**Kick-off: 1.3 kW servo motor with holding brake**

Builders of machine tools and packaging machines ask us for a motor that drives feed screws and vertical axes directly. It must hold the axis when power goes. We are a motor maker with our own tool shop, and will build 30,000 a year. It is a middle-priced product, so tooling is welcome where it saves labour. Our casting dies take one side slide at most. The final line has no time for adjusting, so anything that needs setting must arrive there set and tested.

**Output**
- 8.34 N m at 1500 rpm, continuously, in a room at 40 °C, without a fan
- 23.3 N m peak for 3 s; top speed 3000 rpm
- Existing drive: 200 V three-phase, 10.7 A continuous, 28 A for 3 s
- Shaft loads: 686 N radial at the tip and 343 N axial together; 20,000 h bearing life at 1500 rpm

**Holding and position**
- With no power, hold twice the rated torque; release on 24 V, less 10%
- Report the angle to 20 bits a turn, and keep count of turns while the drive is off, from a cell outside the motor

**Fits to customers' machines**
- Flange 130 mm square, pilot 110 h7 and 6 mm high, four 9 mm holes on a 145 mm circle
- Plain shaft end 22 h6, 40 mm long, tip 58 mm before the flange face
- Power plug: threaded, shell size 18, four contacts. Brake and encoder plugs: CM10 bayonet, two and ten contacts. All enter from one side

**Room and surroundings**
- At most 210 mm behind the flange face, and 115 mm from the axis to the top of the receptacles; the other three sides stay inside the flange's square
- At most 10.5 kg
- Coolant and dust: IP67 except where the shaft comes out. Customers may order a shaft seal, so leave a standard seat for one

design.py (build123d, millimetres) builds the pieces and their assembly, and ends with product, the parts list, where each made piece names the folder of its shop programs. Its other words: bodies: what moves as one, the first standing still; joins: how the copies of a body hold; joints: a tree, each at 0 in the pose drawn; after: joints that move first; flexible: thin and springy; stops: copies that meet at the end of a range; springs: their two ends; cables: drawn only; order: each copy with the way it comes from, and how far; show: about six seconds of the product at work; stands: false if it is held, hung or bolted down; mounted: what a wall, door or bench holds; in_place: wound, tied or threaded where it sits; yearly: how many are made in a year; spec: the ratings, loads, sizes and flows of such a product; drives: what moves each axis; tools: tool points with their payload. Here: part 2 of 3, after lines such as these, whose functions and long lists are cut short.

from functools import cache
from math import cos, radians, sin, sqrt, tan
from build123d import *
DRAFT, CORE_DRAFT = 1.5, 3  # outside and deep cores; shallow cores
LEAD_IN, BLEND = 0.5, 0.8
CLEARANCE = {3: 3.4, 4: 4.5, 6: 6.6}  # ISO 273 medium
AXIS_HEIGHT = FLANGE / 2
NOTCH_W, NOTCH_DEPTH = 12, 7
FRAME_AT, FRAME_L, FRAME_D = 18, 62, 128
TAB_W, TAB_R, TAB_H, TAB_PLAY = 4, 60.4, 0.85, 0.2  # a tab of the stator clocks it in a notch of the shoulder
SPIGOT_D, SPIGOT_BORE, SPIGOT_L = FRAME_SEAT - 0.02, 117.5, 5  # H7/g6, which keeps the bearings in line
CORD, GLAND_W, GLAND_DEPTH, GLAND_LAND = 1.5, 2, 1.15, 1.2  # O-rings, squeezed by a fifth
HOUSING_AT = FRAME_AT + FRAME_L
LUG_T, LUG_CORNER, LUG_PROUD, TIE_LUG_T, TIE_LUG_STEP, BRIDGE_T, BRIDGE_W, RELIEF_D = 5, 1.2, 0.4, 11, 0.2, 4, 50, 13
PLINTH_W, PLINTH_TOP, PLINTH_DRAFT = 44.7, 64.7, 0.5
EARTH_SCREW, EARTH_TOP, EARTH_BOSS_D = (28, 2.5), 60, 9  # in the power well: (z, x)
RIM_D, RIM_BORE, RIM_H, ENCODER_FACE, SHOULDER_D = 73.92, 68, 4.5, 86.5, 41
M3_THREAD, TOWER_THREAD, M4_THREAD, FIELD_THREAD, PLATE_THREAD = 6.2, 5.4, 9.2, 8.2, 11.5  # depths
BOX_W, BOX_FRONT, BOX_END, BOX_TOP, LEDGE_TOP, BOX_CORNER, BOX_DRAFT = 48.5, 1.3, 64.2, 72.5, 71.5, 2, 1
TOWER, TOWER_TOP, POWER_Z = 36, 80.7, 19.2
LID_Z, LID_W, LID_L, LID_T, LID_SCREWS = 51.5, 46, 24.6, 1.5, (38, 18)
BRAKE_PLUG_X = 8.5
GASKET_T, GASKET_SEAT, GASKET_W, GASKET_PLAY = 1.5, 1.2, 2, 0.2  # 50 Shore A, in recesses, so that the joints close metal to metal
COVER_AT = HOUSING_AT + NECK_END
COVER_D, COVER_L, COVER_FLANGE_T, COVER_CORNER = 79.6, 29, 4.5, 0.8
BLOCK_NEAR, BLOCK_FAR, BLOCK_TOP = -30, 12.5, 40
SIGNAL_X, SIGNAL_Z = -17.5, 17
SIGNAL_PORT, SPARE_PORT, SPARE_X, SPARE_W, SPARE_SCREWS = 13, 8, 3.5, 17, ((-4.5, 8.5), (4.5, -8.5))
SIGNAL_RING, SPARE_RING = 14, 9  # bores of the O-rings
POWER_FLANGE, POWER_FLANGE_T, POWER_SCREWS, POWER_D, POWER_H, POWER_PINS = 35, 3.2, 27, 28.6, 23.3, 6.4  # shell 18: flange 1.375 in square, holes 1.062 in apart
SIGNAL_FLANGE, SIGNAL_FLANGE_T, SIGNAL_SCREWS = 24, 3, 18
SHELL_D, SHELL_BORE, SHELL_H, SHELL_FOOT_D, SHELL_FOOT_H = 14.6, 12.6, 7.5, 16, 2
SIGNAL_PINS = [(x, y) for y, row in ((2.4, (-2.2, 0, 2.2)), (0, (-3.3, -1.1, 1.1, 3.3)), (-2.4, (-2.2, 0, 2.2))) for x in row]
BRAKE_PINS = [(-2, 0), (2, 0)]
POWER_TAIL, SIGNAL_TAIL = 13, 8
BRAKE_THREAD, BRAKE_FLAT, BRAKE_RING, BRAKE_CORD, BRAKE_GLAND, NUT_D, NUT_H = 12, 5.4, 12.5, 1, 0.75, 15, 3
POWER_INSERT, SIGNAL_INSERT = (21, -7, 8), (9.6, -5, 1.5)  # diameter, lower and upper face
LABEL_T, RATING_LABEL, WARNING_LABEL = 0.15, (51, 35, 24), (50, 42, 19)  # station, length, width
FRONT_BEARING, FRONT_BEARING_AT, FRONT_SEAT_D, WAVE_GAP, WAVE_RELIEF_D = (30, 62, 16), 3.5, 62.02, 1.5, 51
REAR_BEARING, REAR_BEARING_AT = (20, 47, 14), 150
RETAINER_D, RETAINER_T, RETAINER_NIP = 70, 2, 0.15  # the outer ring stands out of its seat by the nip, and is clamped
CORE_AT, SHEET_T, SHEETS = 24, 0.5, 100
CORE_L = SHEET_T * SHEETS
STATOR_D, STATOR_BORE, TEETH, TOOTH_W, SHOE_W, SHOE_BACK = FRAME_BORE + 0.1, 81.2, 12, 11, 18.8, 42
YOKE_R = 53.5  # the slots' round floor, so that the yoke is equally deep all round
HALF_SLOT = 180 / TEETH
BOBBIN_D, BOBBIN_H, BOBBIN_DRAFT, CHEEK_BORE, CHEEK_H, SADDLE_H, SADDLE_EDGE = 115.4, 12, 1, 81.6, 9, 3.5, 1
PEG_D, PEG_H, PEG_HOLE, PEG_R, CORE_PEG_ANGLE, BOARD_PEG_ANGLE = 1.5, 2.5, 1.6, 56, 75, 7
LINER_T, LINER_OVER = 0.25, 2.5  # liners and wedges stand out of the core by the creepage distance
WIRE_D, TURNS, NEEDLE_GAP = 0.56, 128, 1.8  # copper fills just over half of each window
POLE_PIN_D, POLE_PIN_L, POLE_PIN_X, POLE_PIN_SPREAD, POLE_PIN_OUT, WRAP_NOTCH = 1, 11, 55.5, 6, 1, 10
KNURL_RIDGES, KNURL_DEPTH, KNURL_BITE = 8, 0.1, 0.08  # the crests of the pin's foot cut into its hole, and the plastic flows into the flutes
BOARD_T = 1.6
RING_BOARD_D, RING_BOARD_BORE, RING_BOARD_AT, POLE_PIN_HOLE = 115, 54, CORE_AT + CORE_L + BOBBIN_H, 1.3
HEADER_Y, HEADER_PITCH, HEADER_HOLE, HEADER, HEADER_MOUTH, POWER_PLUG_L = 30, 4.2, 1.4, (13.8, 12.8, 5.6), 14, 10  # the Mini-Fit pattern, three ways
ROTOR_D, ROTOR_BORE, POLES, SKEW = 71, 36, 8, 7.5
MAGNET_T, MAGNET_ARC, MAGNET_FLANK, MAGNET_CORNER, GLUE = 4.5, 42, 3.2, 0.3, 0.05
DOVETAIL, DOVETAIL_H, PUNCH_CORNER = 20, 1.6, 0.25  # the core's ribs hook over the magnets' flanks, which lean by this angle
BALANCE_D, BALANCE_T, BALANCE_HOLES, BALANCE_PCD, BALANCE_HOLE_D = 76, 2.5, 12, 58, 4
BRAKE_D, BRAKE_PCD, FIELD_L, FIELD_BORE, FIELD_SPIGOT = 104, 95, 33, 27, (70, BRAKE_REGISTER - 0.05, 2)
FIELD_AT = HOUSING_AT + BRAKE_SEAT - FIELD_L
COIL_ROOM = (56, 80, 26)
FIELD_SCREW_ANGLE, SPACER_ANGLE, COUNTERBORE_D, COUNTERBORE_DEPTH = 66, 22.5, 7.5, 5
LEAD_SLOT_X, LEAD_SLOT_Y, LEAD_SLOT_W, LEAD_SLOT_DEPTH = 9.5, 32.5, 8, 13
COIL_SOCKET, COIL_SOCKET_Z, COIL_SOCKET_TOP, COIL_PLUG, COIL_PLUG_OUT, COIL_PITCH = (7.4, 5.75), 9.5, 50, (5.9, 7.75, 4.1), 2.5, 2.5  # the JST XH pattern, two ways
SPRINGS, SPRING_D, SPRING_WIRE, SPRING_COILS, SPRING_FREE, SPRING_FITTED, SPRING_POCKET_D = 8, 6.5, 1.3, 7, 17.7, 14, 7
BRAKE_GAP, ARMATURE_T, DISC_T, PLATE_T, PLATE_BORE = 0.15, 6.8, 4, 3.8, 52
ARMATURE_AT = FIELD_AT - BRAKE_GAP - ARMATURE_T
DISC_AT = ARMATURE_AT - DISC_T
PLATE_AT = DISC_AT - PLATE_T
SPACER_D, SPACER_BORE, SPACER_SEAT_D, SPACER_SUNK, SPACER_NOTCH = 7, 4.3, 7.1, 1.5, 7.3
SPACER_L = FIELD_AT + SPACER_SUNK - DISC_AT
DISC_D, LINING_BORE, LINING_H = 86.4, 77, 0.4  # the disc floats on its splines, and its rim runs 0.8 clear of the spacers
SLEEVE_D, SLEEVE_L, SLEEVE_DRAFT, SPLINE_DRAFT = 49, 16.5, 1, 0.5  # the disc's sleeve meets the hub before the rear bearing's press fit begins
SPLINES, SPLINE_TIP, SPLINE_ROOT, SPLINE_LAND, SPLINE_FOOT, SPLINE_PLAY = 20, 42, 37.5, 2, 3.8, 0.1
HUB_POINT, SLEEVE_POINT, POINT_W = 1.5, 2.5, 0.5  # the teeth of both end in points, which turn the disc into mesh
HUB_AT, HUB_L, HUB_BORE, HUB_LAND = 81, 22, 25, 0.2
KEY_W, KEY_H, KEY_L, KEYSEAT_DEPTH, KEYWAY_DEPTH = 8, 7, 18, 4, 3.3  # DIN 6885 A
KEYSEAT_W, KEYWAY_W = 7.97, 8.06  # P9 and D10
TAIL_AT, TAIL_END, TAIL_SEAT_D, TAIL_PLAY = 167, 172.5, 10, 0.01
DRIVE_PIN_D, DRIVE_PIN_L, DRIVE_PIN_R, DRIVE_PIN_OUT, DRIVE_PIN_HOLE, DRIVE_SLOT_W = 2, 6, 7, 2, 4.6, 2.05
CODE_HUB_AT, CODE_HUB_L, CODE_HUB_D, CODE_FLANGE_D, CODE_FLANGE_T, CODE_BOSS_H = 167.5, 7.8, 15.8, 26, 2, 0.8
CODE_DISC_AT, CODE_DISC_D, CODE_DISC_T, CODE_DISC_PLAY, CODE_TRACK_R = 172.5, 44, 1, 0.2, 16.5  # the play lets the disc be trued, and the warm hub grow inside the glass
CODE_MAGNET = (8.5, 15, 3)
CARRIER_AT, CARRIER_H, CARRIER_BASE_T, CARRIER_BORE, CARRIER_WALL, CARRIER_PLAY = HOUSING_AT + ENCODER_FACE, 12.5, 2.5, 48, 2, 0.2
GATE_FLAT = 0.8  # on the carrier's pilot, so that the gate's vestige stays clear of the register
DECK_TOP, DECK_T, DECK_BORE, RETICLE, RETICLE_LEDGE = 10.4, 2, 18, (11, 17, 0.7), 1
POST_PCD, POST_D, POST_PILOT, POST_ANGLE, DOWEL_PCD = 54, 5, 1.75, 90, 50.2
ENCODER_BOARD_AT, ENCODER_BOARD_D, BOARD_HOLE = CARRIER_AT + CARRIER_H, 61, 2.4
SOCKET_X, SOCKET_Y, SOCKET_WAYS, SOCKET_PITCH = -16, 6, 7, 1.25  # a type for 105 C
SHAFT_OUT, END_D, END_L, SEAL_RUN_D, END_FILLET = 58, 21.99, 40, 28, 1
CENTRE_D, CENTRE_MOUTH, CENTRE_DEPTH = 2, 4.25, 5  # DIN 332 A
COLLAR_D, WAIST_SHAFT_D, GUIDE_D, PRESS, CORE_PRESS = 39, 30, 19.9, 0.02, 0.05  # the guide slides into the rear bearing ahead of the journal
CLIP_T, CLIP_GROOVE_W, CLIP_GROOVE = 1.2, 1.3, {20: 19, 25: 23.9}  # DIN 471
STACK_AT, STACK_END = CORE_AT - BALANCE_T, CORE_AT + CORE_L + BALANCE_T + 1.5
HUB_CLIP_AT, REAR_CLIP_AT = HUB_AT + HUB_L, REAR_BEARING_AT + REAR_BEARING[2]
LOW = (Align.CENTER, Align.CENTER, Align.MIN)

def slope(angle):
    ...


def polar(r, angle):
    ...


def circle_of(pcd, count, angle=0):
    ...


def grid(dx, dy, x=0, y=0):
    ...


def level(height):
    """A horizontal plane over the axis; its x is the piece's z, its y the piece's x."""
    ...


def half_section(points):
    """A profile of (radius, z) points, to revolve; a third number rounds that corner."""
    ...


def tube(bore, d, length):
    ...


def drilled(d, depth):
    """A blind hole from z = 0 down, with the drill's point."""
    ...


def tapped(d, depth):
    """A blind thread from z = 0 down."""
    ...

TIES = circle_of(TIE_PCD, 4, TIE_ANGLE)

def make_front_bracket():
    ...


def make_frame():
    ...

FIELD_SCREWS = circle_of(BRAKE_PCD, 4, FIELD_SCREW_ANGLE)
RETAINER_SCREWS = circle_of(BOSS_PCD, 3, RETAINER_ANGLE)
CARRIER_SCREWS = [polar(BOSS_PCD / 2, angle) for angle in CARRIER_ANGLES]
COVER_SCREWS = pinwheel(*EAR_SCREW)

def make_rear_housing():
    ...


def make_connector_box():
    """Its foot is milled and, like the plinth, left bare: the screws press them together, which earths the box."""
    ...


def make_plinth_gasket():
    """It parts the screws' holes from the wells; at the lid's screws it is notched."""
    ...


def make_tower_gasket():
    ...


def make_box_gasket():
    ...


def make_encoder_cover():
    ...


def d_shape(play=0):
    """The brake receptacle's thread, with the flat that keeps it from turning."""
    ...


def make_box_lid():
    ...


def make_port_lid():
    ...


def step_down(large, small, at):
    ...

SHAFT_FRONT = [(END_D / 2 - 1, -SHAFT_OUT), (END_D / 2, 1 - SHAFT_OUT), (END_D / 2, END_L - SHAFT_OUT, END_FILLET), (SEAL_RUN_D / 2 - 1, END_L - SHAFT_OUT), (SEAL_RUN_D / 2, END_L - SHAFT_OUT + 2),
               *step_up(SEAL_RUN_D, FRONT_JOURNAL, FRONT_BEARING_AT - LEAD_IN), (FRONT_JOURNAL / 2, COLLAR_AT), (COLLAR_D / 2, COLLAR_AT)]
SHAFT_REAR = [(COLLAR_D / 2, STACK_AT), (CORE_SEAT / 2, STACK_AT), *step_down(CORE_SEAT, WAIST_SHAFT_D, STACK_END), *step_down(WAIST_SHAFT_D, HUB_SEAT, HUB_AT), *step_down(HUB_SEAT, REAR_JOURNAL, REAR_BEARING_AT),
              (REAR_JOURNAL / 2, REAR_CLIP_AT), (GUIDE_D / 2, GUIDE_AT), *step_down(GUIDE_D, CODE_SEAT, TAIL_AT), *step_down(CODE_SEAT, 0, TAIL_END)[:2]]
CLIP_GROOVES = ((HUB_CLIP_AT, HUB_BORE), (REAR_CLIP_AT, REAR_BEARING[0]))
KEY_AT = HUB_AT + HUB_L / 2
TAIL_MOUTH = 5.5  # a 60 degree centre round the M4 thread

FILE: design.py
def make_shaft():
    with BuildPart() as shaft:
        revolve(half_section([(0, -SHAFT_OUT), *SHAFT_FRONT, *SHAFT_REAR, (0, TAIL_END)]), Axis.Z)
        for at, d in CLIP_GROOVES:
            with BuildSketch(Plane.XY.offset(at)):
                Circle(d)
                Circle(CLIP_GROOVE[d] / 2, mode=Mode.SUBTRACT)
            extrude(amount=CLIP_GROOVE_W, mode=Mode.SUBTRACT)
        with BuildSketch(level(HUB_BORE / 2 - KEYSEAT_DEPTH)), Locations((KEY_AT, 0)):
            SlotOverall(KEY_L, KEYSEAT_W)
        extrude(amount=KEY_H, mode=Mode.SUBTRACT)
        for place, hole, mouth in ((Location((0, 0, -SHAFT_OUT), (180, 0, 0)), drilled(CENTRE_D, CENTRE_DEPTH), CENTRE_MOUTH), (Location((0, 0, TAIL_END)), tapped(4, M4_THREAD), TAIL_MOUTH)):
            with Locations(place):
                add(hole, mode=Mode.SUBTRACT)
                Cone(0, mouth / 2, mouth / 2 / slope(30), align=(Align.CENTER, Align.CENTER, Align.MAX), mode=Mode.SUBTRACT)
        with Locations((0, DRIVE_PIN_R, TAIL_AT)):
            add(drilled(DRIVE_PIN_D - PRESS, DRIVE_PIN_HOLE), mode=Mode.SUBTRACT)
    return shaft.part


MAGNET_BACK = ROTOR_D / 2 + GLUE


def magnet_flank(length, play=0):
    """The point so far up a magnet's flank from its foot, and so far outside it."""
    return Vector(polar(MAGNET_BACK, MAGNET_ARC / 2)) + Vector(length, play).rotate(Axis.Z, -DOVETAIL)


def make_rotor_lamination():
    """Each magnet slides into a dovetail, which keeps it in if its glue should fail."""
    with BuildPart() as sheet:
        with BuildSketch() as outline:
            Circle(ROTOR_D / 2 + DOVETAIL_H)
            (x0, y0, _), (x1, y1, _) = magnet_flank(-1, GLUE), magnet_flank(MAGNET_T, GLUE)
            with PolarLocations(0, POLES):
                Polygon((x0, -y0), (x1, -y1), (x1, y1), (x0, y0), align=None, mode=Mode.SUBTRACT)
            Circle(ROTOR_D / 2)
            fillet([v for v in outline.vertices() if abs(v.Y) > GLUE], PUNCH_CORNER)
            Circle(ROTOR_BORE / 2, mode=Mode.SUBTRACT)
        extrude(amount=SHEET_T)
    return sheet.part


def make_magnet():
    (x0, y0, _), (x1, y1, _) = magnet_flank(0), magnet_flank(MAGNET_FLANK)
    with BuildPart() as magnet:
        with BuildSketch() as outline:
            with BuildLine():
                back = ThreePointArc((x0, -y0), (MAGNET_BACK, 0), (x0, y0))
                crown = ThreePointArc((x1, -y1), (ROTOR_D / 2 + MAGNET_T, 0), (x1, y1))
                Line(back @ 0, crown @ 0)
                Line(back @ 1, crown @ 1)
            make_face()
            fillet(outline.vertices().group_by(Axis.X)[0], MAGNET_CORNER)
        extrude(amount=CORE_L / 2 - 2 * GLUE)
    return magnet.part


def make_balance_ring():
    """It closes the dovetails. Weights are bonded into its holes as the rotor needs them."""
    with BuildPart() as ring:
        with BuildSketch():
            Circle(BALANCE_D / 2)
            Circle(ROTOR_BORE / 2, mode=Mode.SUBTRACT)
            with PolarLocations(BALANCE_PCD / 2, BALANCE_HOLES):
                Circle(BALANCE_HOLE_D / 2, mode=Mode.SUBTRACT)
        extrude(amount=BALANCE_T)
    return ring.part


def make_bearing_retainer():
    with BuildPart() as plate:
        with BuildSketch():
            Circle(RETAINER_D / 2)
            Circle(SHOULDER_D / 2, mode=Mode.SUBTRACT)
            with Locations(*RETAINER_SCREWS):
                Circle(CLEARANCE[4] / 2, mode=Mode.SUBTRACT)
        extrude(amount=RETAINER_T)
    return plate.part


# ---------------------------------------------------------------- Stator

TOOTH_ANGLES = [HALF_SLOT + k * 360 / TEETH for k in range(TEETH)]  # a slot stands at the top, where the power plug passes
CORE_PEGS, BOARD_PEG = [polar(PEG_R, side * CORE_PEG_ANGLE) for side in (-1, 1)], polar(PEG_R, BOARD_PEG_ANGLE)
POLE_PINS = [tuple(Vector(POLE_PIN_X, side * POLE_PIN_SPREAD / 2).rotate(Axis.Z, angle))[:2] for angle in TOOTH_ANGLES for side in (-1, 1)]
POLE_PIN_FOOT = BOBBIN_H + BOARD_T + POLE_PIN_OUT - POLE_PIN_L
HEADER_WAYS = (-HEADER_PITCH, 0, HEADER_PITCH)
COIL_IN, COIL_OUT, COIL_SIDE = SHOE_BACK + 2 * LINER_T, YOKE_R - LINER_T, TOOTH_W / 2 + LINER_T


def shoes(bore):
    with BuildSketch() as outline:
        with PolarLocations(SHOE_BACK, TEETH, HALF_SLOT):
            Rectangle(TOOTH_W / 2, SHOE_W, align=(Align.MAX, Align.CENTER))
        Circle(bore / 2, mode=Mode.SUBTRACT)
    return outline.sketch


def make_stator_lamination():
    """A closed ring, which is wound by needle."""
    with BuildPart() as sheet:
        with BuildSketch():
            Circle(STATOR_D / 2)
            Circle(YOKE_R, mode=Mode.SUBTRACT)
            with PolarLocations(SHOE_BACK, TEETH, HALF_SLOT):
                Rectangle(YOKE_R - SHOE_BACK + 1, TOOTH_W, align=(Align.MIN, Align.CENTER))
            add(shoes(STATOR_BORE))
            with Locations(*CORE_PEGS):
                Circle(PEG_HOLE / 2, mode=Mode.SUBTRACT)
        extrude(amount=SHEET_T)
    return sheet.part


def peg():
    with BuildPart() as stud:
        Cylinder(PEG_D / 2, PEG_H, align=LOW)
        chamfer(stud.edges().sort_by(Axis.Z)[-1], 0.3)
    return stud.part


def make_bobbin_half():
    """A ring that lies on the core's end at z = 0. Each tooth has a saddle, a cheek, and a notch with the holes for its two terminal pins."""
    lean = slope(BOBBIN_DRAFT)
    with BuildPart() as saddle:
        with BuildSketch(Plane.YZ.offset(SHOE_BACK - 0.5)) as section:
            Trapezoid(TOOTH_W, SADDLE_H, 90 - BOBBIN_DRAFT, align=(Align.CENTER, Align.MIN))
            fillet(section.vertices().group_by(Axis.Y)[-1], SADDLE_EDGE)
        extrude(amount=YOKE_R - SHOE_BACK + 1)
    with BuildPart() as bobbin:
        Cone(BOBBIN_D / 2, BOBBIN_D / 2 - BOBBIN_H * lean, BOBBIN_H, align=LOW)
        Cone(YOKE_R, YOKE_R + BOBBIN_H * lean, BOBBIN_H, align=LOW, mode=Mode.SUBTRACT)
        extrude(shoes(CHEEK_BORE), amount=CHEEK_H, taper=BOBBIN_DRAFT)
        with PolarLocations(0, TEETH, HALF_SLOT):
            add(saddle.part)
        with BuildSketch(Plane.XY.offset(CHEEK_H)), PolarLocations(PEG_R, TEETH, HALF_SLOT):
            Rectangle(WRAP_NOTCH, WRAP_NOTCH)
        extrude(amount=BOBBIN_H - CHEEK_H, taper=-CORE_DRAFT, mode=Mode.SUBTRACT)
        with Locations(*[(*p, POLE_PIN_FOOT) for p in POLE_PINS]):
            Cylinder((POLE_PIN_D - KNURL_BITE) / 2, BOBBIN_H, align=LOW, mode=Mode.SUBTRACT)
        with Locations((PEG_R + 1, 0)):
            Box(TAB_R - PEG_R - 1, TAB_W, TAB_H, align=(Align.MIN, Align.CENTER, Align.MIN))
        with Locations(*[Location(p, (180, 0, 0)) for p in CORE_PEGS], Location((*BOARD_PEG, BOBBIN_H))):
            add(peg())
    return bobbin.part


def slot_edge(x, gap=0):
    """Half the width that a tooth's winding may take at the distance x, with this gap to its neighbour."""
    return x * slope(HALF_SLOT) - gap / 2 / cos(radians(HALF_SLOT))


def beside_tooth(r, y):
    """The point at the radius r that lies y from a tooth's middle line."""
    return sqrt(r ** 2 - y ** 2), y


def slot_paper(half):
    """Folded paper in the slot on the x axis, about the middle of the core; half of its section is given along and across the tooth beside it."""
    with BuildPart() as paper:
        with BuildSketch():
            add(half, rotation=-HALF_SLOT)
            mirror(about=Plane.XZ)
        extrude(amount=CORE_L / 2 + LINER_OVER, both=True)
    return paper.part


def make_slot_liner():
    """It lines the slot without a joint, from shoe to shoe."""
    side, inner, fold = TOOTH_W / 2, SHOE_BACK + LINER_T, 0.2
    with BuildSketch() as half:
        with BuildLine():
            leg = Polyline(beside_tooth(COIL_OUT, COIL_SIDE), (inner, COIL_SIDE), (inner, SHOE_W / 2), (SHOE_BACK, SHOE_W / 2), (SHOE_BACK, side + fold), (SHOE_BACK + fold, side),
                           beside_tooth(YOKE_R - fold, side), beside_tooth(YOKE_R, side + fold))
            middle = Line(polar(YOKE_R, HALF_SLOT), polar(COIL_OUT, HALF_SLOT))
            RadiusArc(leg @ 1, middle @ 0, -YOKE_R)
            RadiusArc(middle @ 1, leg @ 0, COIL_OUT)
        make_face()
    return slot_paper(half.sketch)


def make_slot_wedge():
    """Its wings close the slot's mouth and lap the liner; its doubled web stands in the needle's lane, between two phases."""
    inner, outer, tip, web = SHOE_BACK + LINER_T, (COIL_OUT - 0.1) * cos(radians(HALF_SLOT)), COIL_SIDE + 0.1, 2 * LINER_T
    with BuildSketch() as half:
        Polygon((inner, tip), (COIL_IN, tip), (COIL_IN, slot_edge(COIL_IN, web)), (outer, slot_edge(outer, web)), (outer, slot_edge(outer)), (inner, slot_edge(inner)), align=None)
    return slot_paper(half.sketch)


def make_coil():
    half, wrap = CORE_L / 2 + SADDLE_H, CORE_L / 2 + CHEEK_H + 0.2
    with BuildPart() as coil:
        for x in (COIL_IN, COIL_OUT):
            build = slot_edge(x, NEEDLE_GAP) - COIL_SIDE
            with BuildSketch(Plane.YZ.offset(x)):
                RectangleRounded(2 * (COIL_SIDE + build), 2 * (half + build), SADDLE_EDGE + build)
        loft(ruled=True)
        Cylinder(COIL_OUT, 2 * CORE_L, rotation=(0, 0, 180), mode=Mode.INTERSECT)
        with BuildSketch(Plane.YZ.offset(COIL_IN)):
            RectangleRounded(2 * COIL_SIDE, 2 * half, SADDLE_EDGE)
        extrude(amount=COIL_OUT - COIL_IN, mode=Mode.SUBTRACT)
        with BuildSketch(Plane.XY.offset(wrap)), Locations((POLE_PIN_X, 0)), GridLocations(0, POLE_PIN_SPREAD, 1, 2):
            Rectangle(POLE_PIN_X - COIL_OUT + 1, WIRE_D, align=(Align.MAX, Align.CENTER))
            Circle(POLE_PIN_D / 2 + WIRE_D)
            Circle(POLE_PIN_D / 2 + PRESS, mode=Mode.SUBTRACT)
        extrude(amount=2.5 * WIRE_D)
    return coil.part


def make_connection_board():
    with BuildPart() as board:
        with BuildSketch():
            Circle(RING_BOARD_D / 2)
            Circle(RING_BOARD_BORE / 2, mode=Mode.SUBTRACT)
            for places, d in ((POLE_PINS, POLE_PIN_HOLE), ([BOARD_PEG], PEG_HOLE), ([(x, HEADER_Y) for x in HEADER_WAYS], HEADER_HOLE)):
                with Locations(*places):
                    Circle(d / 2, mode=Mode.SUBTRACT)
        extrude(amount=BOARD_T)
    return board.part


# ---------------------------------------------------------------- Brake

SPACERS = circle_of(BRAKE_PCD, 4, SPACER_ANGLE)
SPRING_SEATS = circle_of(BRAKE_PCD, SPRINGS)
SPRING_DEPTH = SPRING_FITTED - BRAKE_GAP
FIELD_OUTSIDE = [(BRAKE_D / 2 - LEAD_IN, 0), (BRAKE_D / 2, LEAD_IN), *step_down(BRAKE_D, FIELD_SPIGOT[1], FIELD_L), *step_down(FIELD_SPIGOT[1], FIELD_BORE + 2 * LEAD_IN, FIELD_L + FIELD_SPIGOT[2])[:2]]
FIELD_INSIDE = [(FIELD_SPIGOT[0] / 2, FIELD_L + FIELD_SPIGOT[2]), (FIELD_SPIGOT[0] / 2, FIELD_L), (FIELD_BORE / 2 + LEAD_IN, FIELD_L), (FIELD_BORE / 2, FIELD_L - LEAD_IN), (FIELD_BORE / 2, LEAD_IN), (FIELD_BORE / 2 + LEAD_IN, 0)]


def make_brake_field():
    """The magnet's body; its pole faces lie at z = 0."""
    with BuildPart() as field:
        revolve(half_section(FIELD_OUTSIDE + FIELD_INSIDE), Axis.Z)
        with BuildSketch():
            Circle(COIL_ROOM[1] / 2)
            Circle(COIL_ROOM[0] / 2, mode=Mode.SUBTRACT)
        extrude(amount=COIL_ROOM[2], mode=Mode.SUBTRACT)
        with Locations((LEAD_SLOT_X, LEAD_SLOT_Y)):
            Box(LEAD_SLOT_W, BRAKE_D / 2, LEAD_SLOT_DEPTH, align=(Align.CENTER, Align.MIN, Align.MIN), mode=Mode.SUBTRACT)
        with Locations(*SPRING_SEATS):
            Cylinder(SPRING_POCKET_D / 2, SPRING_DEPTH, align=LOW, mode=Mode.SUBTRACT)
        with Locations(*[Location(p, (180, 0, 0)) for p in FIELD_SCREWS]):
            CounterBoreHole(CLEARANCE[4] / 2, COUNTERBORE_D / 2, COUNTERBORE_DEPTH)
        with Locations(*[Location(p, (180, 0, 0)) for p in SPACERS]):
            add(tapped(4, PLATE_THREAD), mode=Mode.SUBTRACT)
        with Locations(*SPACERS):
            Cylinder(SPACER_SEAT_D / 2, SPACER_SUNK, align=LOW, mode=Mode.SUBTRACT)
    return field.part


def notched_ring(bore, thickness, notch):
    """Four notches take the spacers or their screws; four more let the field screws through, so that the brake goes in as a tested unit."""
    with BuildPart() as plate:
        with BuildSketch():
            Circle(BRAKE_D / 2)
            Circle(bore / 2, mode=Mode.SUBTRACT)
            for angle, width in ((SPACER_ANGLE, notch), (FIELD_SCREW_ANGLE, SPACER_NOTCH)):
                with PolarLocations(BRAKE_PCD / 2 + width, 4, angle):
                    SlotCenterToCenter(2 * width, width, mode=Mode.SUBTRACT)
        extrude(amount=thickness)
    return plate.part


def make_armature():
    return notched_ring(FIELD_BORE, ARMATURE_T, SPACER_NOTCH)


def make_brake_plate():
    return notched_ring(PLATE_BORE, PLATE_T, CLEARANCE[4])


def splines(root, tip, foot, land):
    """Teeth on a core; root and tip are diameters, foot and land a tooth's widths there."""
    with BuildSketch() as outline:
        Polygon(*[Vector(r / 2, side * width / 2).rotate(Axis.Z, k * 360 / SPLINES) for k in range(SPLINES)
                  for r, width, side in ((root, foot, -1), (tip, land, -1), (tip, land, 1), (root, foot, 1))], align=None)
    return outline.sketch


def spline_outline(play=0):
    return splines(SPLINE_ROOT + 4 * play, SPLINE_TIP + 4 * play, SPLINE_FOOT + play, SPLINE_LAND + play)


@cache
def sleeve_core():
    """The disc's splined bore. It widens toward the mouth, where its teeth run out in points."""
    play = SPLINE_PLAY + 2 * (SLEEVE_L + DISC_T) * slope(SPLINE_DRAFT)
    tip = SPLINE_TIP + 4 * play + 0.2
    gap = tip * slope(180 / SPLINES)
    with BuildPart() as core:
        for z, outline in ((-SLEEVE_L, splines(tip - 2 * POINT_W, tip, gap - POINT_W, gap - 2 * POINT_W)), (SLEEVE_POINT - SLEEVE_L, spline_outline(play)), (DISC_T, spline_outline(SPLINE_PLAY))):
            with BuildSketch(Plane.XY.offset(z)):
                add(outline)
        loft(ruled=True)
    return core.part


def friction_disc(stock=0):
    """Its front lining lies at z = 0."""
    with BuildPart() as disc:
        with Locations((0, 0, -stock)):
            Cylinder(DISC_D / 2, DISC_T + 2 * stock, align=LOW)
        with Locations((0, 0, -stock), (0, 0, DISC_T - LINING_H)):
            Cylinder(LINING_BORE / 2, LINING_H + stock, align=LOW, mode=Mode.SUBTRACT)
        foot = SLEEVE_D / 2 + SLEEVE_L * slope(SLEEVE_DRAFT)
        revolve(half_section([(0, -SLEEVE_L), (SLEEVE_D / 2, -SLEEVE_L), (foot, LINING_H, 1), (foot + 2, LINING_H), (foot + 2, DISC_T / 2), (0, DISC_T / 2)]), Axis.Z)
        add(sleeve_core(), mode=Mode.SUBTRACT)
    return disc.part


def make_friction_disc():
    return friction_disc()


def hub_bore(stock=0):
    with BuildSketch() as outline:
        Circle(HUB_BORE / 2 - stock)
        Rectangle(KEYWAY_W, HUB_BORE / 2 + KEYWAY_DEPTH, align=(Align.CENTER, Align.MIN))
    return outline.sketch


def brake_hub(stock=0):
    """The teeth are pointed at the rear end; the points start from a land, for the punch's edge."""
    with BuildPart() as hub:
        extrude(spline_outline(), amount=HUB_L - HUB_POINT)
        with BuildSketch(Plane.XY.offset(HUB_L - HUB_POINT)):
            add(splines(SPLINE_ROOT - 2 * HUB_LAND, SPLINE_TIP - 2 * HUB_LAND, SPLINE_FOOT - 2 * HUB_LAND, SPLINE_LAND - 2 * HUB_LAND))
        with BuildSketch(Plane.XY.offset(HUB_L)):
            add(splines(SPLINE_ROOT - HUB_POINT, SPLINE_TIP - 2.5 * HUB_POINT, 2 * POINT_W, POINT_W))
        loft(ruled=True)
        extrude(hub_bore(stock), amount=HUB_L, mode=Mode.SUBTRACT)
    return hub.part


def make_brake_hub():
    return brake_hub()


def make_brake_spacer():
    return tube(SPACER_BORE, SPACER_D, SPACER_L)


def make_brake_spring():
    return tube(SPRING_D - 2 * SPRING_WIRE, SPRING_D, SPRING_FITTED)


def coil_plug(length, grip=0):
    """The body of the brake's plug with its key, from its tip up along +y."""
    width, _, depth = COIL_PLUG
    with BuildPart() as plug:
        Box(width + 2 * grip, length, depth, align=(Align.CENTER, Align.MIN, Align.CENTER))
        with Locations((0, 0, depth / 2)):
            Box(COIL_PITCH, length, 0.8, align=(Align.CENTER, Align.MIN, Align.CENTER))
    return plug.part


COIL_PLUG_TIP = (LEAD_SLOT_X, COIL_SOCKET_TOP + COIL_PLUG_OUT - COIL_PLUG[1], COIL_SOCKET_Z)


def make_brake_coil():
    """About the field's origin. Its socket stands in the field's slot, with its mouth up."""
    with BuildPart() as coil:
        with Locations((0, 0, 1)):
            add(tube(COIL_ROOM[0] + 1, COIL_ROOM[1] - 1, COIL_ROOM[2] - 1))
        with Locations((LEAD_SLOT_X, LEAD_SLOT_Y, COIL_SOCKET_Z)):
            Box(COIL_SOCKET[0], COIL_SOCKET_TOP - LEAD_SLOT_Y, COIL_SOCKET[1], align=(Align.CENTER, Align.MIN, Align.CENTER))
        with Locations(COIL_PLUG_TIP):
            add(coil_plug(COIL_PLUG[1]), mode=Mode.SUBTRACT)
    return coil.part

def make_brake_plug():
    return coil_plug(COIL_PLUG[1], PRESS)


# ---------------------------------------------------------------- Encoder

POSTS = circle_of(POST_PCD, 3, POST_ANGLE)
DOWELS = circle_of(DOWEL_PCD, 2)
CODE_FLANGE_TOP, CODE_BORE_DEPTH = CODE_DISC_AT - CODE_HUB_AT, TAIL_END - CODE_HUB_AT
CODE_HUB_TOP, CODE_BOSS_D = CODE_HUB_L - CODE_BOSS_H, CODE_MAGNET[0] - 2 * GLUE
CODE_HUB_OUTSIDE = [(CODE_HUB_D / 2 - LEAD_IN, 0), (CODE_HUB_D / 2, LEAD_IN), (CODE_HUB_D / 2, CODE_FLANGE_TOP - CODE_FLANGE_T), (CODE_FLANGE_D / 2, CODE_FLANGE_TOP - CODE_FLANGE_T),
                    (CODE_FLANGE_D / 2, CODE_FLANGE_TOP), (CODE_HUB_D / 2, CODE_FLANGE_TOP), *step_down(CODE_HUB_D, CODE_BOSS_D, CODE_HUB_TOP), (CODE_BOSS_D / 2, CODE_HUB_L)]
CODE_HUB_INSIDE = [(CLEARANCE[4] / 2, CODE_HUB_L), (CLEARANCE[4] / 2, CODE_BORE_DEPTH), (TAIL_SEAT_D / 2, CODE_BORE_DEPTH), (TAIL_SEAT_D / 2, LEAD_IN), (TAIL_SEAT_D / 2 + LEAD_IN, 0)]


def make_encoder_hub():
    """Its bore and the disc's pilot run true to each other; the shaft's drive pin stands in its slot."""
    with BuildPart() as hub:
        revolve(half_section(CODE_HUB_OUTSIDE + CODE_HUB_INSIDE), Axis.Z)
        Box(DRIVE_SLOT_W, CODE_HUB_D, DRIVE_PIN_OUT, align=(Align.CENTER, Align.MIN, Align.MIN), mode=Mode.SUBTRACT)
    return hub.part


def make_code_disc():
    return tube(CODE_HUB_D + CODE_DISC_PLAY, CODE_DISC_D, CODE_DISC_T)


def make_code_magnet():
    return tube(*CODE_MAGNET)


def make_reticle():
    """It carries the light's grating and four index gratings, a quarter of a line apart."""
    with BuildPart() as glass:
        Box(*RETICLE, align=LOW)
    return glass.part


def make_encoder_carrier():
    """It keeps the housing's heat from the board; its deck shuts the disc in and holds the reticle over the track."""
    rim, bore, lean, under = (RIM_BORE - CARRIER_PLAY) / 2, CARRIER_BORE / 2, CARRIER_H * slope(1), DECK_TOP - DECK_T
    with BuildPart() as carrier:
        revolve(half_section([(bore + lean, 0), (rim - LEAD_IN, 0), (rim, LEAD_IN), (rim - 0.05, CARRIER_BASE_T), (bore + CARRIER_WALL + lean, CARRIER_BASE_T, 0.5), (bore + CARRIER_WALL, CARRIER_H), (bore + lean, CARRIER_H),
                              (bore, DECK_TOP), (DECK_BORE / 2, DECK_TOP), (DECK_BORE / 2, under), (bore, under, 0.5)]), Axis.Z)
        with Locations((rim - GATE_FLAT, 0)):
            Box(2 * GATE_FLAT, RIM_BORE, CARRIER_BASE_T, align=(Align.MIN, Align.CENTER, Align.MIN), mode=Mode.SUBTRACT)
        with Locations((CODE_TRACK_R, 0, DECK_TOP - RETICLE[2])):
            Box(RETICLE[0] + 2 * GLUE, RETICLE[1] + 2 * GLUE, RETICLE[2], align=LOW, mode=Mode.SUBTRACT)
            Box(RETICLE[0] - 2 * RETICLE_LEDGE, RETICLE[1] - 2 * RETICLE_LEDGE, 2 * DECK_T, mode=Mode.SUBTRACT)
        with Locations(*[(*p, 1) for p in POSTS]):
            Cone(POST_D / 2 + lean, POST_D / 2, CARRIER_H - 1, align=LOW)
        with Locations(*[(*p, CARRIER_BASE_T + 1) for p in POSTS]):
            Cone(POST_PILOT / 2 - 0.08, POST_PILOT / 2, CARRIER_H - CARRIER_BASE_T - 1, align=LOW, mode=Mode.SUBTRACT)
        with Locations(*[(*p, CARRIER_H) for p in DOWELS]):
            add(peg())
        with Locations(*CARRIER_SCREWS):
            Hole(CLEARANCE[3] / 2)
    return carrier.part


def make_encoder_board():
    with BuildPart() as board:
        with BuildSketch():
            Circle(ENCODER_BOARD_D / 2)
            with Locations(*POSTS):
                Circle(BOARD_HOLE / 2, mode=Mode.SUBTRACT)
            with Locations(*DOWELS):
                Circle(PEG_HOLE / 2, mode=Mode.SUBTRACT)
        extrude(amount=BOARD_T)
    return board.part


# ---------------------------------------------------------------- Bought parts

def make_encoder_socket():
    """Its mouth is toward +y, with a keyway."""
    with BuildPart() as socket:
        Box(12, 4.1, 4.25, align=LOW)
        with Locations((0, 0.6, 0.6)):
            Box(10.1, 3, 2.6, align=LOW, mode=Mode.SUBTRACT)
            Box(4.1, 3, 3.2, align=LOW, mode=Mode.SUBTRACT)
    return socket.part


def make_encoder_plug():
    """About the socket's origin."""
    with BuildPart() as plug:
        with Locations((0, 1.95, 0.62)):
            Box(10.1 + 2 * PRESS, 5.7, 2.56, align=LOW)
            Box(4, 5.7, 3.1, align=LOW)
    return plug.part


def silos(play=0):
    """The three sleeves of the power plug, on the plane of the header's mouth; the bevelled one is its key."""
    with BuildSketch(level(HEADER_MOUTH)) as outline:
        with Locations(*[(HEADER[2] / 2, x) for x in HEADER_WAYS]):
            Rectangle(3.4 + 2 * play, 3.4 + 2 * play)
        chamfer(outline.vertices().group_by(Axis.Y)[0], 0.9)
    return outline.sketch


LATCH_W, LATCH_CATCH, LATCH_BARB = 3.4, HEADER_MOUTH - 4.5, 0.5


def make_power_header():
    """Its origin is its middle pin on the board, and its mouth is toward +y."""
    top = HEADER[2]
    with BuildPart() as header:
        with Locations((0, HEADER_MOUTH)):
            Box(*HEADER, align=(Align.CENTER, Align.MAX, Align.MIN))
        extrude(silos(0.1), amount=-POWER_PLUG_L, mode=Mode.SUBTRACT)
        with BuildSketch(Plane.YZ):
            Polygon((LATCH_CATCH, top), (HEADER_MOUTH - 1, top), (LATCH_CATCH + 0.5, top + 1), (LATCH_CATCH, top + 1), align=None)
        extrude(amount=LATCH_W / 2, both=True)
        with Locations(*[(x, 0, top / 2) for x in HEADER_WAYS]):
            Cylinder(HEADER_HOLE / 2 - 0.1, top / 2 + BOARD_T + 1, align=(Align.CENTER, Align.CENTER, Align.MAX))
            Box(1, HEADER_MOUTH - HEADER[1] + 0.5, 1, align=(Align.CENTER, Align.MIN, Align.MAX))
    return header.part


def make_power_plug():
    """About the header's origin, with its latch."""
    top, end, hook = HEADER[2], HEADER_MOUTH + POWER_PLUG_L, LATCH_CATCH - 0.1
    with BuildPart() as plug:
        with Locations((0, HEADER_MOUTH, 0.1)):
            Box(HEADER[0], POWER_PLUG_L, top - 0.2, align=(Align.CENTER, Align.MIN, Align.MIN))
        extrude(silos(), amount=0.4 - POWER_PLUG_L)
        with BuildSketch(Plane.YZ):
            Polygon((hook, top + 1.1), (hook, top + 1 - LATCH_BARB), (hook - 0.6, top + 1 - LATCH_BARB), (hook - 2, top + 1.3), (hook - 2, top + 2.1), (end, top + 2.1), (end, top + 1.1),
                    (end - 4, top + 1.1), (end - 4, top - 1), (end - 5.5, top - 1), (end - 5.5, top + 1.1), align=None)
        extrude(amount=LATCH_W / 2, both=True)
    return plug.part


def make_power_receptacle():
    """The flange's underside lies at z = 0; the thread is 1 1/8-18 UNEF."""
    crest, pitch = POWER_D / 2, 25.4 / 18
    thread = [p for k in range(10) for p in ((crest, 6.5 + k * pitch), (crest - 0.7, 6.5 + (k + 0.4) * pitch), (crest, 6.5 + (k + 0.8) * pitch))]
    with BuildPart() as shell:
        with BuildSketch():
            RectangleRounded(POWER_FLANGE, POWER_FLANGE, 3.5)
            with Locations(*grid(POWER_SCREWS, POWER_SCREWS)):
                Circle(1.6, mode=Mode.SUBTRACT)
        extrude(amount=POWER_FLANGE_T)
        revolve(half_section([(0, -7), (12, -7), (12, 1), (crest, 1), *thread, (crest, POWER_H - 1.5), (crest - 1, POWER_H), (12.2, POWER_H), (12.2, 8), (0, 8)]), Axis.Z)
        with Locations((0, 11.6, 8)):
            Box(2.4, 1.8, POWER_H - 10, align=LOW)
        Hole(POWER_INSERT[0] / 2)
    return shell.part


def insulator(d, low, high, pins, pin_d):
    """The insert that carries a receptacle's contacts."""
    with BuildPart() as plug:
        with BuildSketch(Plane.XY.offset(low)):
            Circle(d / 2)
            with Locations(*pins):
                Circle(pin_d / 2, mode=Mode.SUBTRACT)
        extrude(amount=high - low)
    return plug.part


def make_power_insert():
    return insulator(*POWER_INSERT, grid(POWER_PINS, POWER_PINS), 2.4)


def make_signal_insert():
    return insulator(*SIGNAL_INSERT[:2], SIGNAL_INSERT[2] + SIGNAL_FLANGE_T, SIGNAL_PINS, 0.8)


def make_brake_insert():
    return insulator(*SIGNAL_INSERT, BRAKE_PINS, 1)


def contact(d, tail, tip, cup):
    """A pin with a solder cup at its lower end."""
    with BuildPart() as pin:
        revolve(half_section([(0, 2 - tail), (cup / 2 - 0.15, 2 - tail), (cup / 2 - 0.15, -tail), (cup / 2, -tail), (cup / 2, 2.5 - tail), (d / 2, 2.5 - tail), (d / 2, tip, d * 0.4), (0, tip)]), Axis.Z)
    return pin.part


def make_power_contact():
    return contact(2.4, POWER_TAIL, POWER_H - 3.5, 3.2)


def make_signal_contact():
    return contact(0.8, SIGNAL_TAIL, SIGNAL_FLANGE_T + SHELL_H - 2, 1.4)


def make_brake_contact():
    return contact(1, SIGNAL_TAIL, SHELL_H - 2, 1.8)


def bayonet_shell(foot):
    """A CM10 shell from z = foot up, with its three studs and its key, and its body under z = 0."""
    top = foot + SHELL_H
    with BuildPart() as shell:
        revolve(half_section([(0, -5), (BRAKE_THREAD / 2, -5), (BRAKE_THREAD / 2, 0), (SHELL_FOOT_D / 2, 0), (SHELL_FOOT_D / 2, foot + SHELL_FOOT_H), (SHELL_D / 2, foot + SHELL_FOOT_H),
                              (SHELL_D / 2, top - 0.3), (SHELL_D / 2 - 0.3, top), (SHELL_BORE / 2, top), (SHELL_BORE / 2, foot + 1.5), (0, foot + 1.5)]), Axis.Z)
        with Locations((0, 0, top - 2)), PolarLocations(SHELL_D / 2, 3, 100):
            Cylinder(1, 1.8, rotation=(0, 90, 0))
        with Locations((0, SHELL_BORE / 2 - 0.3, foot + 1.5)):
            Box(1.4, 1, SHELL_H - 2.5, align=LOW)
        Hole(SIGNAL_INSERT[0] / 2)
    return shell.part


def make_encoder_receptacle():
    with BuildPart() as shell:
        with BuildSketch():
            RectangleRounded(SIGNAL_FLANGE, SIGNAL_FLANGE, 2)
            Circle(BRAKE_THREAD / 2, mode=Mode.SUBTRACT)
            with Locations(*grid(SIGNAL_SCREWS, SIGNAL_SCREWS)):
                Circle(1.6, mode=Mode.SUBTRACT)
        extrude(amount=SIGNAL_FLANGE_T)
        add(bayonet_shell(SIGNAL_FLANGE_T))
    return shell.part


def make_brake_receptacle():
    inner, outer = BRAKE_RING / 2 - 0.05, BRAKE_RING / 2 + 1.25 * BRAKE_CORD
    with BuildPart() as shell:
        add(bayonet_shell(0))
        revolve(half_section([(inner, 0), (outer, 0), (outer, BRAKE_GLAND), (inner, BRAKE_GLAND)]), Axis.Z, mode=Mode.SUBTRACT)
        with BuildSketch():
            Circle(SHELL_FOOT_D / 2)
            add(d_shape(), mode=Mode.SUBTRACT)
        extrude(amount=-SIGNAL_TAIL, mode=Mode.SUBTRACT)
    return shell.part


def make_receptacle_nut():
    """A ring nut, slotted for its key."""
    with BuildPart() as nut:
        add(tube(BRAKE_THREAD, NUT_D, NUT_H))
        Box(NUT_D, 2, NUT_H / 3, align=LOW, mode=Mode.SUBTRACT)
    return nut.part


def label(length, width):
    """A self-adhesive label on the frame, about the +x axis."""
    arc = width / (FRAME_D / 2) / radians(1)
    with BuildPart() as film:
        with BuildSketch(Plane.XZ.rotated((0, 0, -arc / 2))), Locations((FRAME_D / 2, 0)):
            Rectangle(LABEL_T, length, align=(Align.MIN, Align.CENTER))
        revolve(axis=Axis.Z, revolution_arc=arc)
    return film.part


def make_rating_label():
    return label(*RATING_LABEL[1:])


def make_warning_label():
    return label(*WARNING_LABEL[1:])


def bearing_ring(size, outer, raceway=False):
    """A ring of a sealed ball bearing; the outer one takes the seals and the row of balls."""
    bore, d, width = size
    pitch, ball, split, land = (bore + d) / 4, (d - bore) * 0.15, (bore + (d - bore) * 0.32) / 2, d / 2 - (d - bore) * 0.13
    with BuildPart() as ring:
        if outer:
            revolve(half_section([(split + 0.1, 0.3), (land, 0.3), (land, 0), (d / 2, 0, 0.8), (d / 2, width, 0.8), (land, width), (land, width - 0.3), (split + 0.1, width - 0.3)]), Axis.Z)
        else:
            revolve(half_section([(bore / 2, 0, 0.8), (split, 0), (split, width), (bore / 2, width, 0.8)]), Axis.Z)
        if raceway:
            with Locations((0, 0, width / 2)):
                Torus(pitch, ball if outer else ball + 0.03, mode=Mode.ADD if outer else Mode.SUBTRACT)
    return ring.part


def make_front_bearing_inner():
    return bearing_ring(FRONT_BEARING, outer=False, raceway=True)


def make_front_bearing_outer():
    return bearing_ring(FRONT_BEARING, outer=True, raceway=True)


def make_rear_bearing_inner():
    return bearing_ring(REAR_BEARING, outer=False)


def make_rear_bearing_outer():
    return bearing_ring(REAR_BEARING, outer=True)


def make_wave_washer():
    strip, steps, height = 0.5, 32, WAVE_GAP + 0.2
    with BuildPart() as washer:
        for half in (0, 180):
            for k in range(steps // 2 + 1):
                angle = half + k * 360 / steps
                with BuildSketch(Plane.XZ.rotated((0, 0, angle))), Locations((28, WAVE_GAP / 2 + (height - strip) / 2 * cos(radians(4 * angle)))):
                    Rectangle(5, strip)
            loft(ruled=True)
    return washer.part


def circlip(d):
    """DIN 471, in its groove."""
    bore, lug = CLIP_GROOVE[d] / 2, 4
    with BuildPart() as clip:
        with BuildSketch():
            with Locations((0, -0.6)):
                Circle(bore + 2.1)
            with Locations((0, bore + lug / 2 - 0.3)), GridLocations(lug + 2, 0, 2, 1):
                Circle(lug / 2 + 0.2)
                Circle(1, mode=Mode.SUBTRACT)
            Circle(bore, mode=Mode.SUBTRACT)
            Rectangle(2, d, align=(Align.CENTER, Align.MIN), mode=Mode.SUBTRACT)
        extrude(amount=CLIP_T)
    return clip.part


def make_hub_circlip():
    return circlip(HUB_BORE)


def make_bearing_circlip():
    return circlip(REAR_BEARING[0])


def make_key():
    with BuildPart() as key:
        with BuildSketch():
            SlotOverall(KEY_L, KEY_W)
        extrude(amount=KEY_H)
    return key.part


def dowel(d, length):
    with BuildPart() as pin:
        Cylinder(d / 2, length, align=LOW)
        chamfer(pin.edges().filter_by(GeomType.CIRCLE), d / 8)
    return pin.part


def make_drive_pin():
    return dowel(DRIVE_PIN_D, DRIVE_PIN_L)


def make_terminal_pin():
    """Its foot has a straight knurl as far as it stands in the bobbin."""
    with BuildPart() as pin:
        add(dowel(POLE_PIN_D, POLE_PIN_L))
        with BuildSketch(), PolarLocations(POLE_PIN_D / 2 + KNURL_DEPTH, KNURL_RIDGES):
            RegularPolygon(2 * KNURL_DEPTH, 4)
        extrude(amount=CHEEK_H - POLE_PIN_FOOT, mode=Mode.SUBTRACT)
    return pin.part


def o_ring(bore, cord=CORD):
    with BuildPart() as ring:
        Torus((bore + cord) / 2, cord / 2)
    return ring.part


def make_frame_o_ring():
    return o_ring(SPIGOT_D - 2 * GLAND_DEPTH)


def make_cover_o_ring():
    return o_ring(RIM_D - 2 * GLAND_DEPTH)


def make_signal_o_ring():
    return o_ring(SIGNAL_RING)


def make_port_o_ring():
    return o_ring(SPARE_RING)


def make_brake_o_ring():
    return o_ring(BRAKE_RING, BRAKE_CORD)


TERMINAL_T, TERMINAL_L, TERMINAL_H = 0.8, 11, 1.8


def make_earth_terminal():
    """A crimped ring terminal for M4, its barrel along +x."""
    with BuildPart() as lug:
        with BuildSketch():
            Circle(3.4)
            Rectangle(TERMINAL_L, 3.2, align=(Align.MIN, Align.CENTER))
            Circle(2.15, mode=Mode.SUBTRACT)
        extrude(amount=TERMINAL_T)
        with BuildSketch(Plane.YZ.offset(TERMINAL_L)), Locations((0, TERMINAL_H)):
            Circle(1.7)
        extrude(amount=-5)
    return lug.part


def shank(d, length):
    return [(0, -length), (d * 0.4, -length), (d / 2, d / 10 - length), (d / 2, 0)]


def cap_screw(d, length):
    """ISO 4762."""
    head, key = {3: (5.5, 2.5), 4: (7, 3), 6: (10, 5)}[d]
    with BuildPart() as screw:
        revolve(half_section([*shank(d, length), (head / 2, 0), (head / 2, d * 0.9), (head * 0.45, d), (0, d)]), Axis.Z)
        with BuildSketch(Plane.XY.offset(d)):
            RegularPolygon(key / 2, 6, major_radius=False)
        extrude(amount=-d * 0.55, mode=Mode.SUBTRACT)
    return screw.part


def pan_screw(d, length, head, height, washers=()):
    """A pan head with a cross recess, over captive washers given as (diameter, thickness)."""
    stack, z = [], 0
    for across, thickness in washers:
        stack += [(across / 2, z), (across / 2, z + thickness - 0.1), (across / 2 - 0.5, z + thickness - 0.1), (across / 2 - 0.5, z + thickness)]
        z += thickness
    with BuildPart() as screw:
        revolve(half_section([*shank(d, length - z), *stack, (head / 2, z), (head / 2, z + height, height * 0.55), (0, z + height)]), Axis.Z)
        for turn in (0, 90):
            with BuildSketch(Plane.XZ.rotated((0, 0, turn))):
                Polygon((-d / 2, z + height), (-d / 6, z + height / 3), (d / 6, z + height / 3), (d / 2, z + height), align=None)
            extrude(amount=d / 8, both=True, mode=Mode.SUBTRACT)
    return screw.part


SEMS, EARTH_WASHER = ((6, 0.5), (5.5, 0.7)), (7, 1)  # JIS B 1188: plain or toothed washer and spring washer for M3, spring washer for M4
SEMS_T = sum(t for _, t in SEMS)


def make_frame_screw():
    return cap_screw(6, 20)


def make_field_screw():
    return cap_screw(4, 35)


def make_plate_screw():
    return cap_screw(4, 25)


def make_hub_screw():
    return make_retainer_screw()


def make_earth_screw():
    return pan_screw(4, 8, 7, 2.6, [EARTH_WASHER])


def make_cover_screw():
    return cap_screw(3, 10)


def make_tower_screw():
    return pan_screw(3, 25, 5.5, 2, SEMS)


def make_lid_screw():
    return pan_screw(3, 16, 5.5, 2, SEMS)


def make_port_screw():
    return pan_screw(3, 8, 5.5, 2, SEMS)


def make_encoder_screw():
    return pan_screw(3, 8, 5.6, 2.4)


def make_board_screw():
    return pan_screw(2.2, 6.5, 4.2, 1.8)


def make_retainer_screw():
    """ISO 7380."""
    with BuildPart() as screw:
        revolve(half_section([*shank(4, 10), (3.8, 0), (3.8, 0.35), (3.2, 1.4, 2), (1.6, 2.2), (0, 2.2)]), Axis.Z)
        with BuildSketch(Plane.XY.offset(2.2)):
            RegularPolygon(1.25, 6, major_radius=False)
        extrude(amount=-1.4, mode=Mode.SUBTRACT)
    return screw.part


# ---------------------------------------------------------------- Assembly

MOTOR = Location(Plane(origin=(0, 0, AXIS_HEIGHT), x_dir=(0, 1, 0), z_dir=(1, 0, 0)))


def at(station, place=(0, 0), turn=0):
    """On the axis or beside it, facing the rear."""
    return MOTOR * Location((*place, station), (0, 0, turn))


def facing_front(station, place=(0, 0), turn=0):
    return at(station, place, turn) * Rot(180, 0, 0)


def on_top(station, x, height):
    """Facing up, with +y toward the front."""
    return MOTOR * Location((x, height, station), (-90, 0, 0))


POWER_AT, LID_AT, SIGNAL_AT = HOUSING_AT + POWER_Z, HOUSING_AT + LID_Z, COVER_AT + SIGNAL_Z
SQUEEZE = (GASKET_T - GASKET_SEAT) / 2
GLAND_MID = GLAND_LAND + GLAND_W / 2
CORE_MID, HEADER_AT = CORE_AT + CORE_L / 2, RING_BOARD_AT + BOARD_T
SOCKET_AT = ENCODER_BOARD_AT + BOARD_T

if __name__ == "__main__":
    stator_sheet, rotor_sheet, bobbin, coil, magnet = make_stator_lamination(), make_rotor_lamination(), make_bobbin_half(), make_coil(), make_magnet()
    balance_ring, spring, spacer, frame_seal = make_balance_ring(), make_brake_spring(), make_brake_spacer(), make_frame_o_ring()
    liner, wedge, terminal_pin = make_slot_liner(), make_slot_wedge(), make_terminal_pin()
    frame_screw, field_screw, plate_screw, retainer_screw, cover_screw = make_frame_screw(), make_field_screw(), make_plate_screw(), make_retainer_screw(), make_cover_screw()
    tower_screw, lid_screw, port_screw, encoder_screw, board_screw = make_tower_screw(), make_lid_screw(), make_port_screw(), make_encoder_screw(), make_board_screw()
    power_pin, signal_pin, brake_pin = make_power_contact(), make_signal_contact(), make_brake_contact()
    power, signal, brake = on_top(POWER_AT, 0, TOWER_TOP), on_top(SIGNAL_AT, SIGNAL_X, BLOCK_TOP), on_top(LID_AT, BRAKE_PLUG_X, BOX_TOP + LID_T)
    lid, spare, earth = on_top(LID_AT, 0, BOX_TOP), on_top(SIGNAL_AT, SPARE_X, BLOCK_TOP), on_top(HOUSING_AT + EARTH_SCREW[0], EARTH_SCREW[1], EARTH_TOP)
    assembly = Compound(children=[
        at(0) * make_front_bracket(),  # Front bracket-1
        at(FRAME_AT) * make_frame(),  # Frame-1
        at(HOUSING_AT) * make_rear_housing(),  # Rear housing-1
        at(COVER_AT) * make_encoder_cover(),  # Encoder cover-1
        *[at(z) * frame_seal for z in (FRAME_AT + GLAND_MID, HOUSING_AT - GLAND_MID)],  # Frame O-ring
        at(COVER_AT + GLAND_MID) * make_cover_o_ring(),  # Cover O-ring-1
        *[facing_front(NOTCH_DEPTH, p) * frame_screw for p in TIES],  # Frame screw
        *[at(HOUSING_AT + TIE_LUG_T, p) * frame_screw for p in TIES],  # Frame screw
        *[at(COVER_AT + COVER_FLANGE_T, p) * cover_screw for p in COVER_SCREWS],  # Cover screw
        at(RATING_LABEL[0], turn=90) * make_rating_label(),  # Rating label-1
        at(WARNING_LABEL[0], turn=180) * make_warning_label(),  # Warning label-1
        *[at(CORE_AT + k * SHEET_T) * stator_sheet for k in range(SHEETS)],  # Stator lamination
        *[place * bobbin for place in (facing_front(CORE_AT), at(CORE_AT + CORE_L))],  # Bobbin half
        *[at(CORE_MID, turn=a - HALF_SLOT) * liner for a in TOOTH_ANGLES],  # Slot liner
        *[at(CORE_AT + CORE_L + POLE_PIN_FOOT, p) * terminal_pin for p in POLE_PINS],  # Terminal pin
        *[at(CORE_MID, turn=a) * coil for a in TOOTH_ANGLES],  # Coil
        *[at(CORE_MID, turn=a - HALF_SLOT) * wedge for a in TOOTH_ANGLES],  # Slot wedge
        at(RING_BOARD_AT) * make_connection_board(),  # Connection board-1
        at(HEADER_AT, (0, HEADER_Y)) * make_power_header(),  # Power header-1
        at(HEADER_AT, (0, HEADER_Y)) * make_power_plug(),  # Power plug-1
        at(0) * make_shaft(),  # Shaft-1
        *[at(CORE_AT + k * SHEET_T, turn=SKEW * (k >= SHEETS / 2)) * rotor_sheet for k in range(SHEETS)],  # Rotor lamination
        *[at(CORE_AT + GLUE + row * CORE_L / 2, turn=row * SKEW + k * 360 / POLES) * magnet for row in (0, 1) for k in range(POLES)],  # Magnet
        *[at(z) * balance_ring for z in (STACK_AT, CORE_AT + CORE_L)],  # Balance ring
        at(FRONT_BEARING_AT) * make_front_bearing_inner(),  # Front bearing inner-1
        at(FRONT_BEARING_AT) * make_front_bearing_outer(),  # Front bearing outer-1
        at(FRONT_BEARING_AT - WAVE_GAP) * make_wave_washer(),  # Wave washer-1
        at(REAR_BEARING_AT) * make_rear_bearing_inner(),  # Rear bearing inner-1
        at(REAR_BEARING_AT) * make_rear_bearing_outer(),  # Rear bearing outer-1
        at(REAR_CLIP_AT) * make_bearing_circlip(),  # Bearing circlip-1
        at(REAR_BEARING_AT - RETAINER_T) * make_bearing_retainer(),  # Bearing retainer-1
        *[facing_front(REAR_BEARING_AT - RETAINER_T, p) * retainer_screw for p in RETAINER_SCREWS],  # Retainer screw
        at(FIELD_AT) * make_brake_field(),  # Brake field-1
        at(FIELD_AT) * make_brake_coil(),  # Brake coil-1
        at(FIELD_AT) * Pos(*COIL_PLUG_TIP) * make_brake_plug(),  # Brake plug-1
        *[facing_front(FIELD_AT + COUNTERBORE_DEPTH, p) * field_screw for p in FIELD_SCREWS],  # Field screw
        *[at(FIELD_AT - BRAKE_GAP, p) * spring for p in SPRING_SEATS],  # Brake spring
        at(ARMATURE_AT) * make_armature(),  # Armature-1
        at(DISC_AT) * make_friction_disc(),  # Friction disc-1
        *[at(DISC_AT, p) * spacer for p in SPACERS],  # Brake spacer
        at(PLATE_AT) * make_brake_plate(),  # Brake plate-1
        *[facing_front(PLATE_AT, p) * plate_screw for p in SPACERS],  # Plate screw
        at(HUB_AT) * make_brake_hub(),  # Brake hub-1
        on_top(KEY_AT, 0, HUB_BORE / 2 - KEYSEAT_DEPTH) * Rot(0, 0, 90) * make_key(),  # Key-1
        at(HUB_CLIP_AT) * make_hub_circlip(),  # Hub circlip-1
        at(TAIL_AT + DRIVE_PIN_OUT - DRIVE_PIN_L, (0, DRIVE_PIN_R)) * make_drive_pin(),  # Drive pin-1
        at(CODE_HUB_AT) * make_encoder_hub(),  # Encoder hub-1
        at(CODE_DISC_AT) * make_code_disc(),  # Code disc-1
        at(CODE_HUB_AT + CODE_HUB_TOP) * make_code_magnet(),  # Code magnet-1
        at(CODE_HUB_AT + CODE_HUB_L) * make_hub_screw(),  # Hub screw-1
        at(CARRIER_AT) * make_encoder_carrier(),  # Encoder carrier-1
        at(CARRIER_AT + DECK_TOP - RETICLE[2], (CODE_TRACK_R, 0)) * make_reticle(),  # Reticle-1
        *[at(CARRIER_AT + CARRIER_BASE_T, p) * encoder_screw for p in CARRIER_SCREWS],  # Encoder screw
        at(ENCODER_BOARD_AT) * make_encoder_board(),  # Encoder board-1
        *[at(SOCKET_AT, p) * board_screw for p in POSTS],  # Board screw
        at(SOCKET_AT, (SOCKET_X, SOCKET_Y)) * make_encoder_socket(),  # Encoder socket-1
        at(SOCKET_AT, (SOCKET_X, SOCKET_Y)) * make_encoder_plug(),  # Encoder plug-1
        earth * Rot(0, 0, 180) * make_earth_terminal(),  # Earth terminal-1
        earth * Pos(0, 0, TERMINAL_T) * make_earth_screw(),  # Earth screw-1
        at(HOUSING_AT) * level(PLINTH_TOP - SQUEEZE).location * make_plinth_gasket(),  # Plinth gasket-1
        at(HOUSING_AT) * make_connector_box(),  # Connector box-1
        on_top(POWER_AT, 0, TOWER_TOP - GASKET_SEAT - SQUEEZE) * make_tower_gasket(),  # Tower gasket-1
        power * make_power_receptacle(),  # Power receptacle-1
        power * make_power_insert(),  # Power insert-1
        *[power * Pos(*p) * power_pin for p in grid(POWER_PINS, POWER_PINS)],  # Power contact
        *[power * Pos(*p, POWER_FLANGE_T) * tower_screw for p in grid(POWER_SCREWS, POWER_SCREWS)],  # Tower screw
        on_top(LID_AT, 0, BOX_TOP - GASKET_SEAT - SQUEEZE) * make_box_gasket(),  # Box gasket-1
        lid * make_box_lid(),  # Box lid-1
        brake * make_brake_receptacle(),  # Brake receptacle-1
        brake * Pos(0, 0, BRAKE_GLAND / 2) * make_brake_o_ring(),  # Brake O-ring-1
        brake * make_brake_insert(),  # Brake insert-1
        *[brake * Pos(*p) * brake_pin for p in BRAKE_PINS],  # Brake contact
        brake * Pos(0, 0, -LID_T - NUT_H) * make_receptacle_nut(),  # Receptacle nut-1
        *[lid * Pos(*p, LID_T) * lid_screw for p in grid(*LID_SCREWS)],  # Lid screw
        signal * Pos(0, 0, -GLAND_DEPTH / 2) * make_signal_o_ring(),  # Signal O-ring-1
        signal * make_encoder_receptacle(),  # Encoder receptacle-1
        signal * make_signal_insert(),  # Signal insert-1
        *[signal * Pos(*p) * signal_pin for p in SIGNAL_PINS],  # Signal contact
        *[signal * Pos(*p, SIGNAL_FLANGE_T) * encoder_screw for p in grid(SIGNAL_SCREWS, SIGNAL_SCREWS)],  # Encoder screw
        spare * Pos(0, 0, -GLAND_DEPTH / 2) * make_port_o_ring(),  # Port O-ring-1
        spare * make_port_lid(),  # Port lid-1

        *[spare * Pos(*p, LID_T) * port_screw for p in SPARE_SCREWS],  # Port screw
    ])
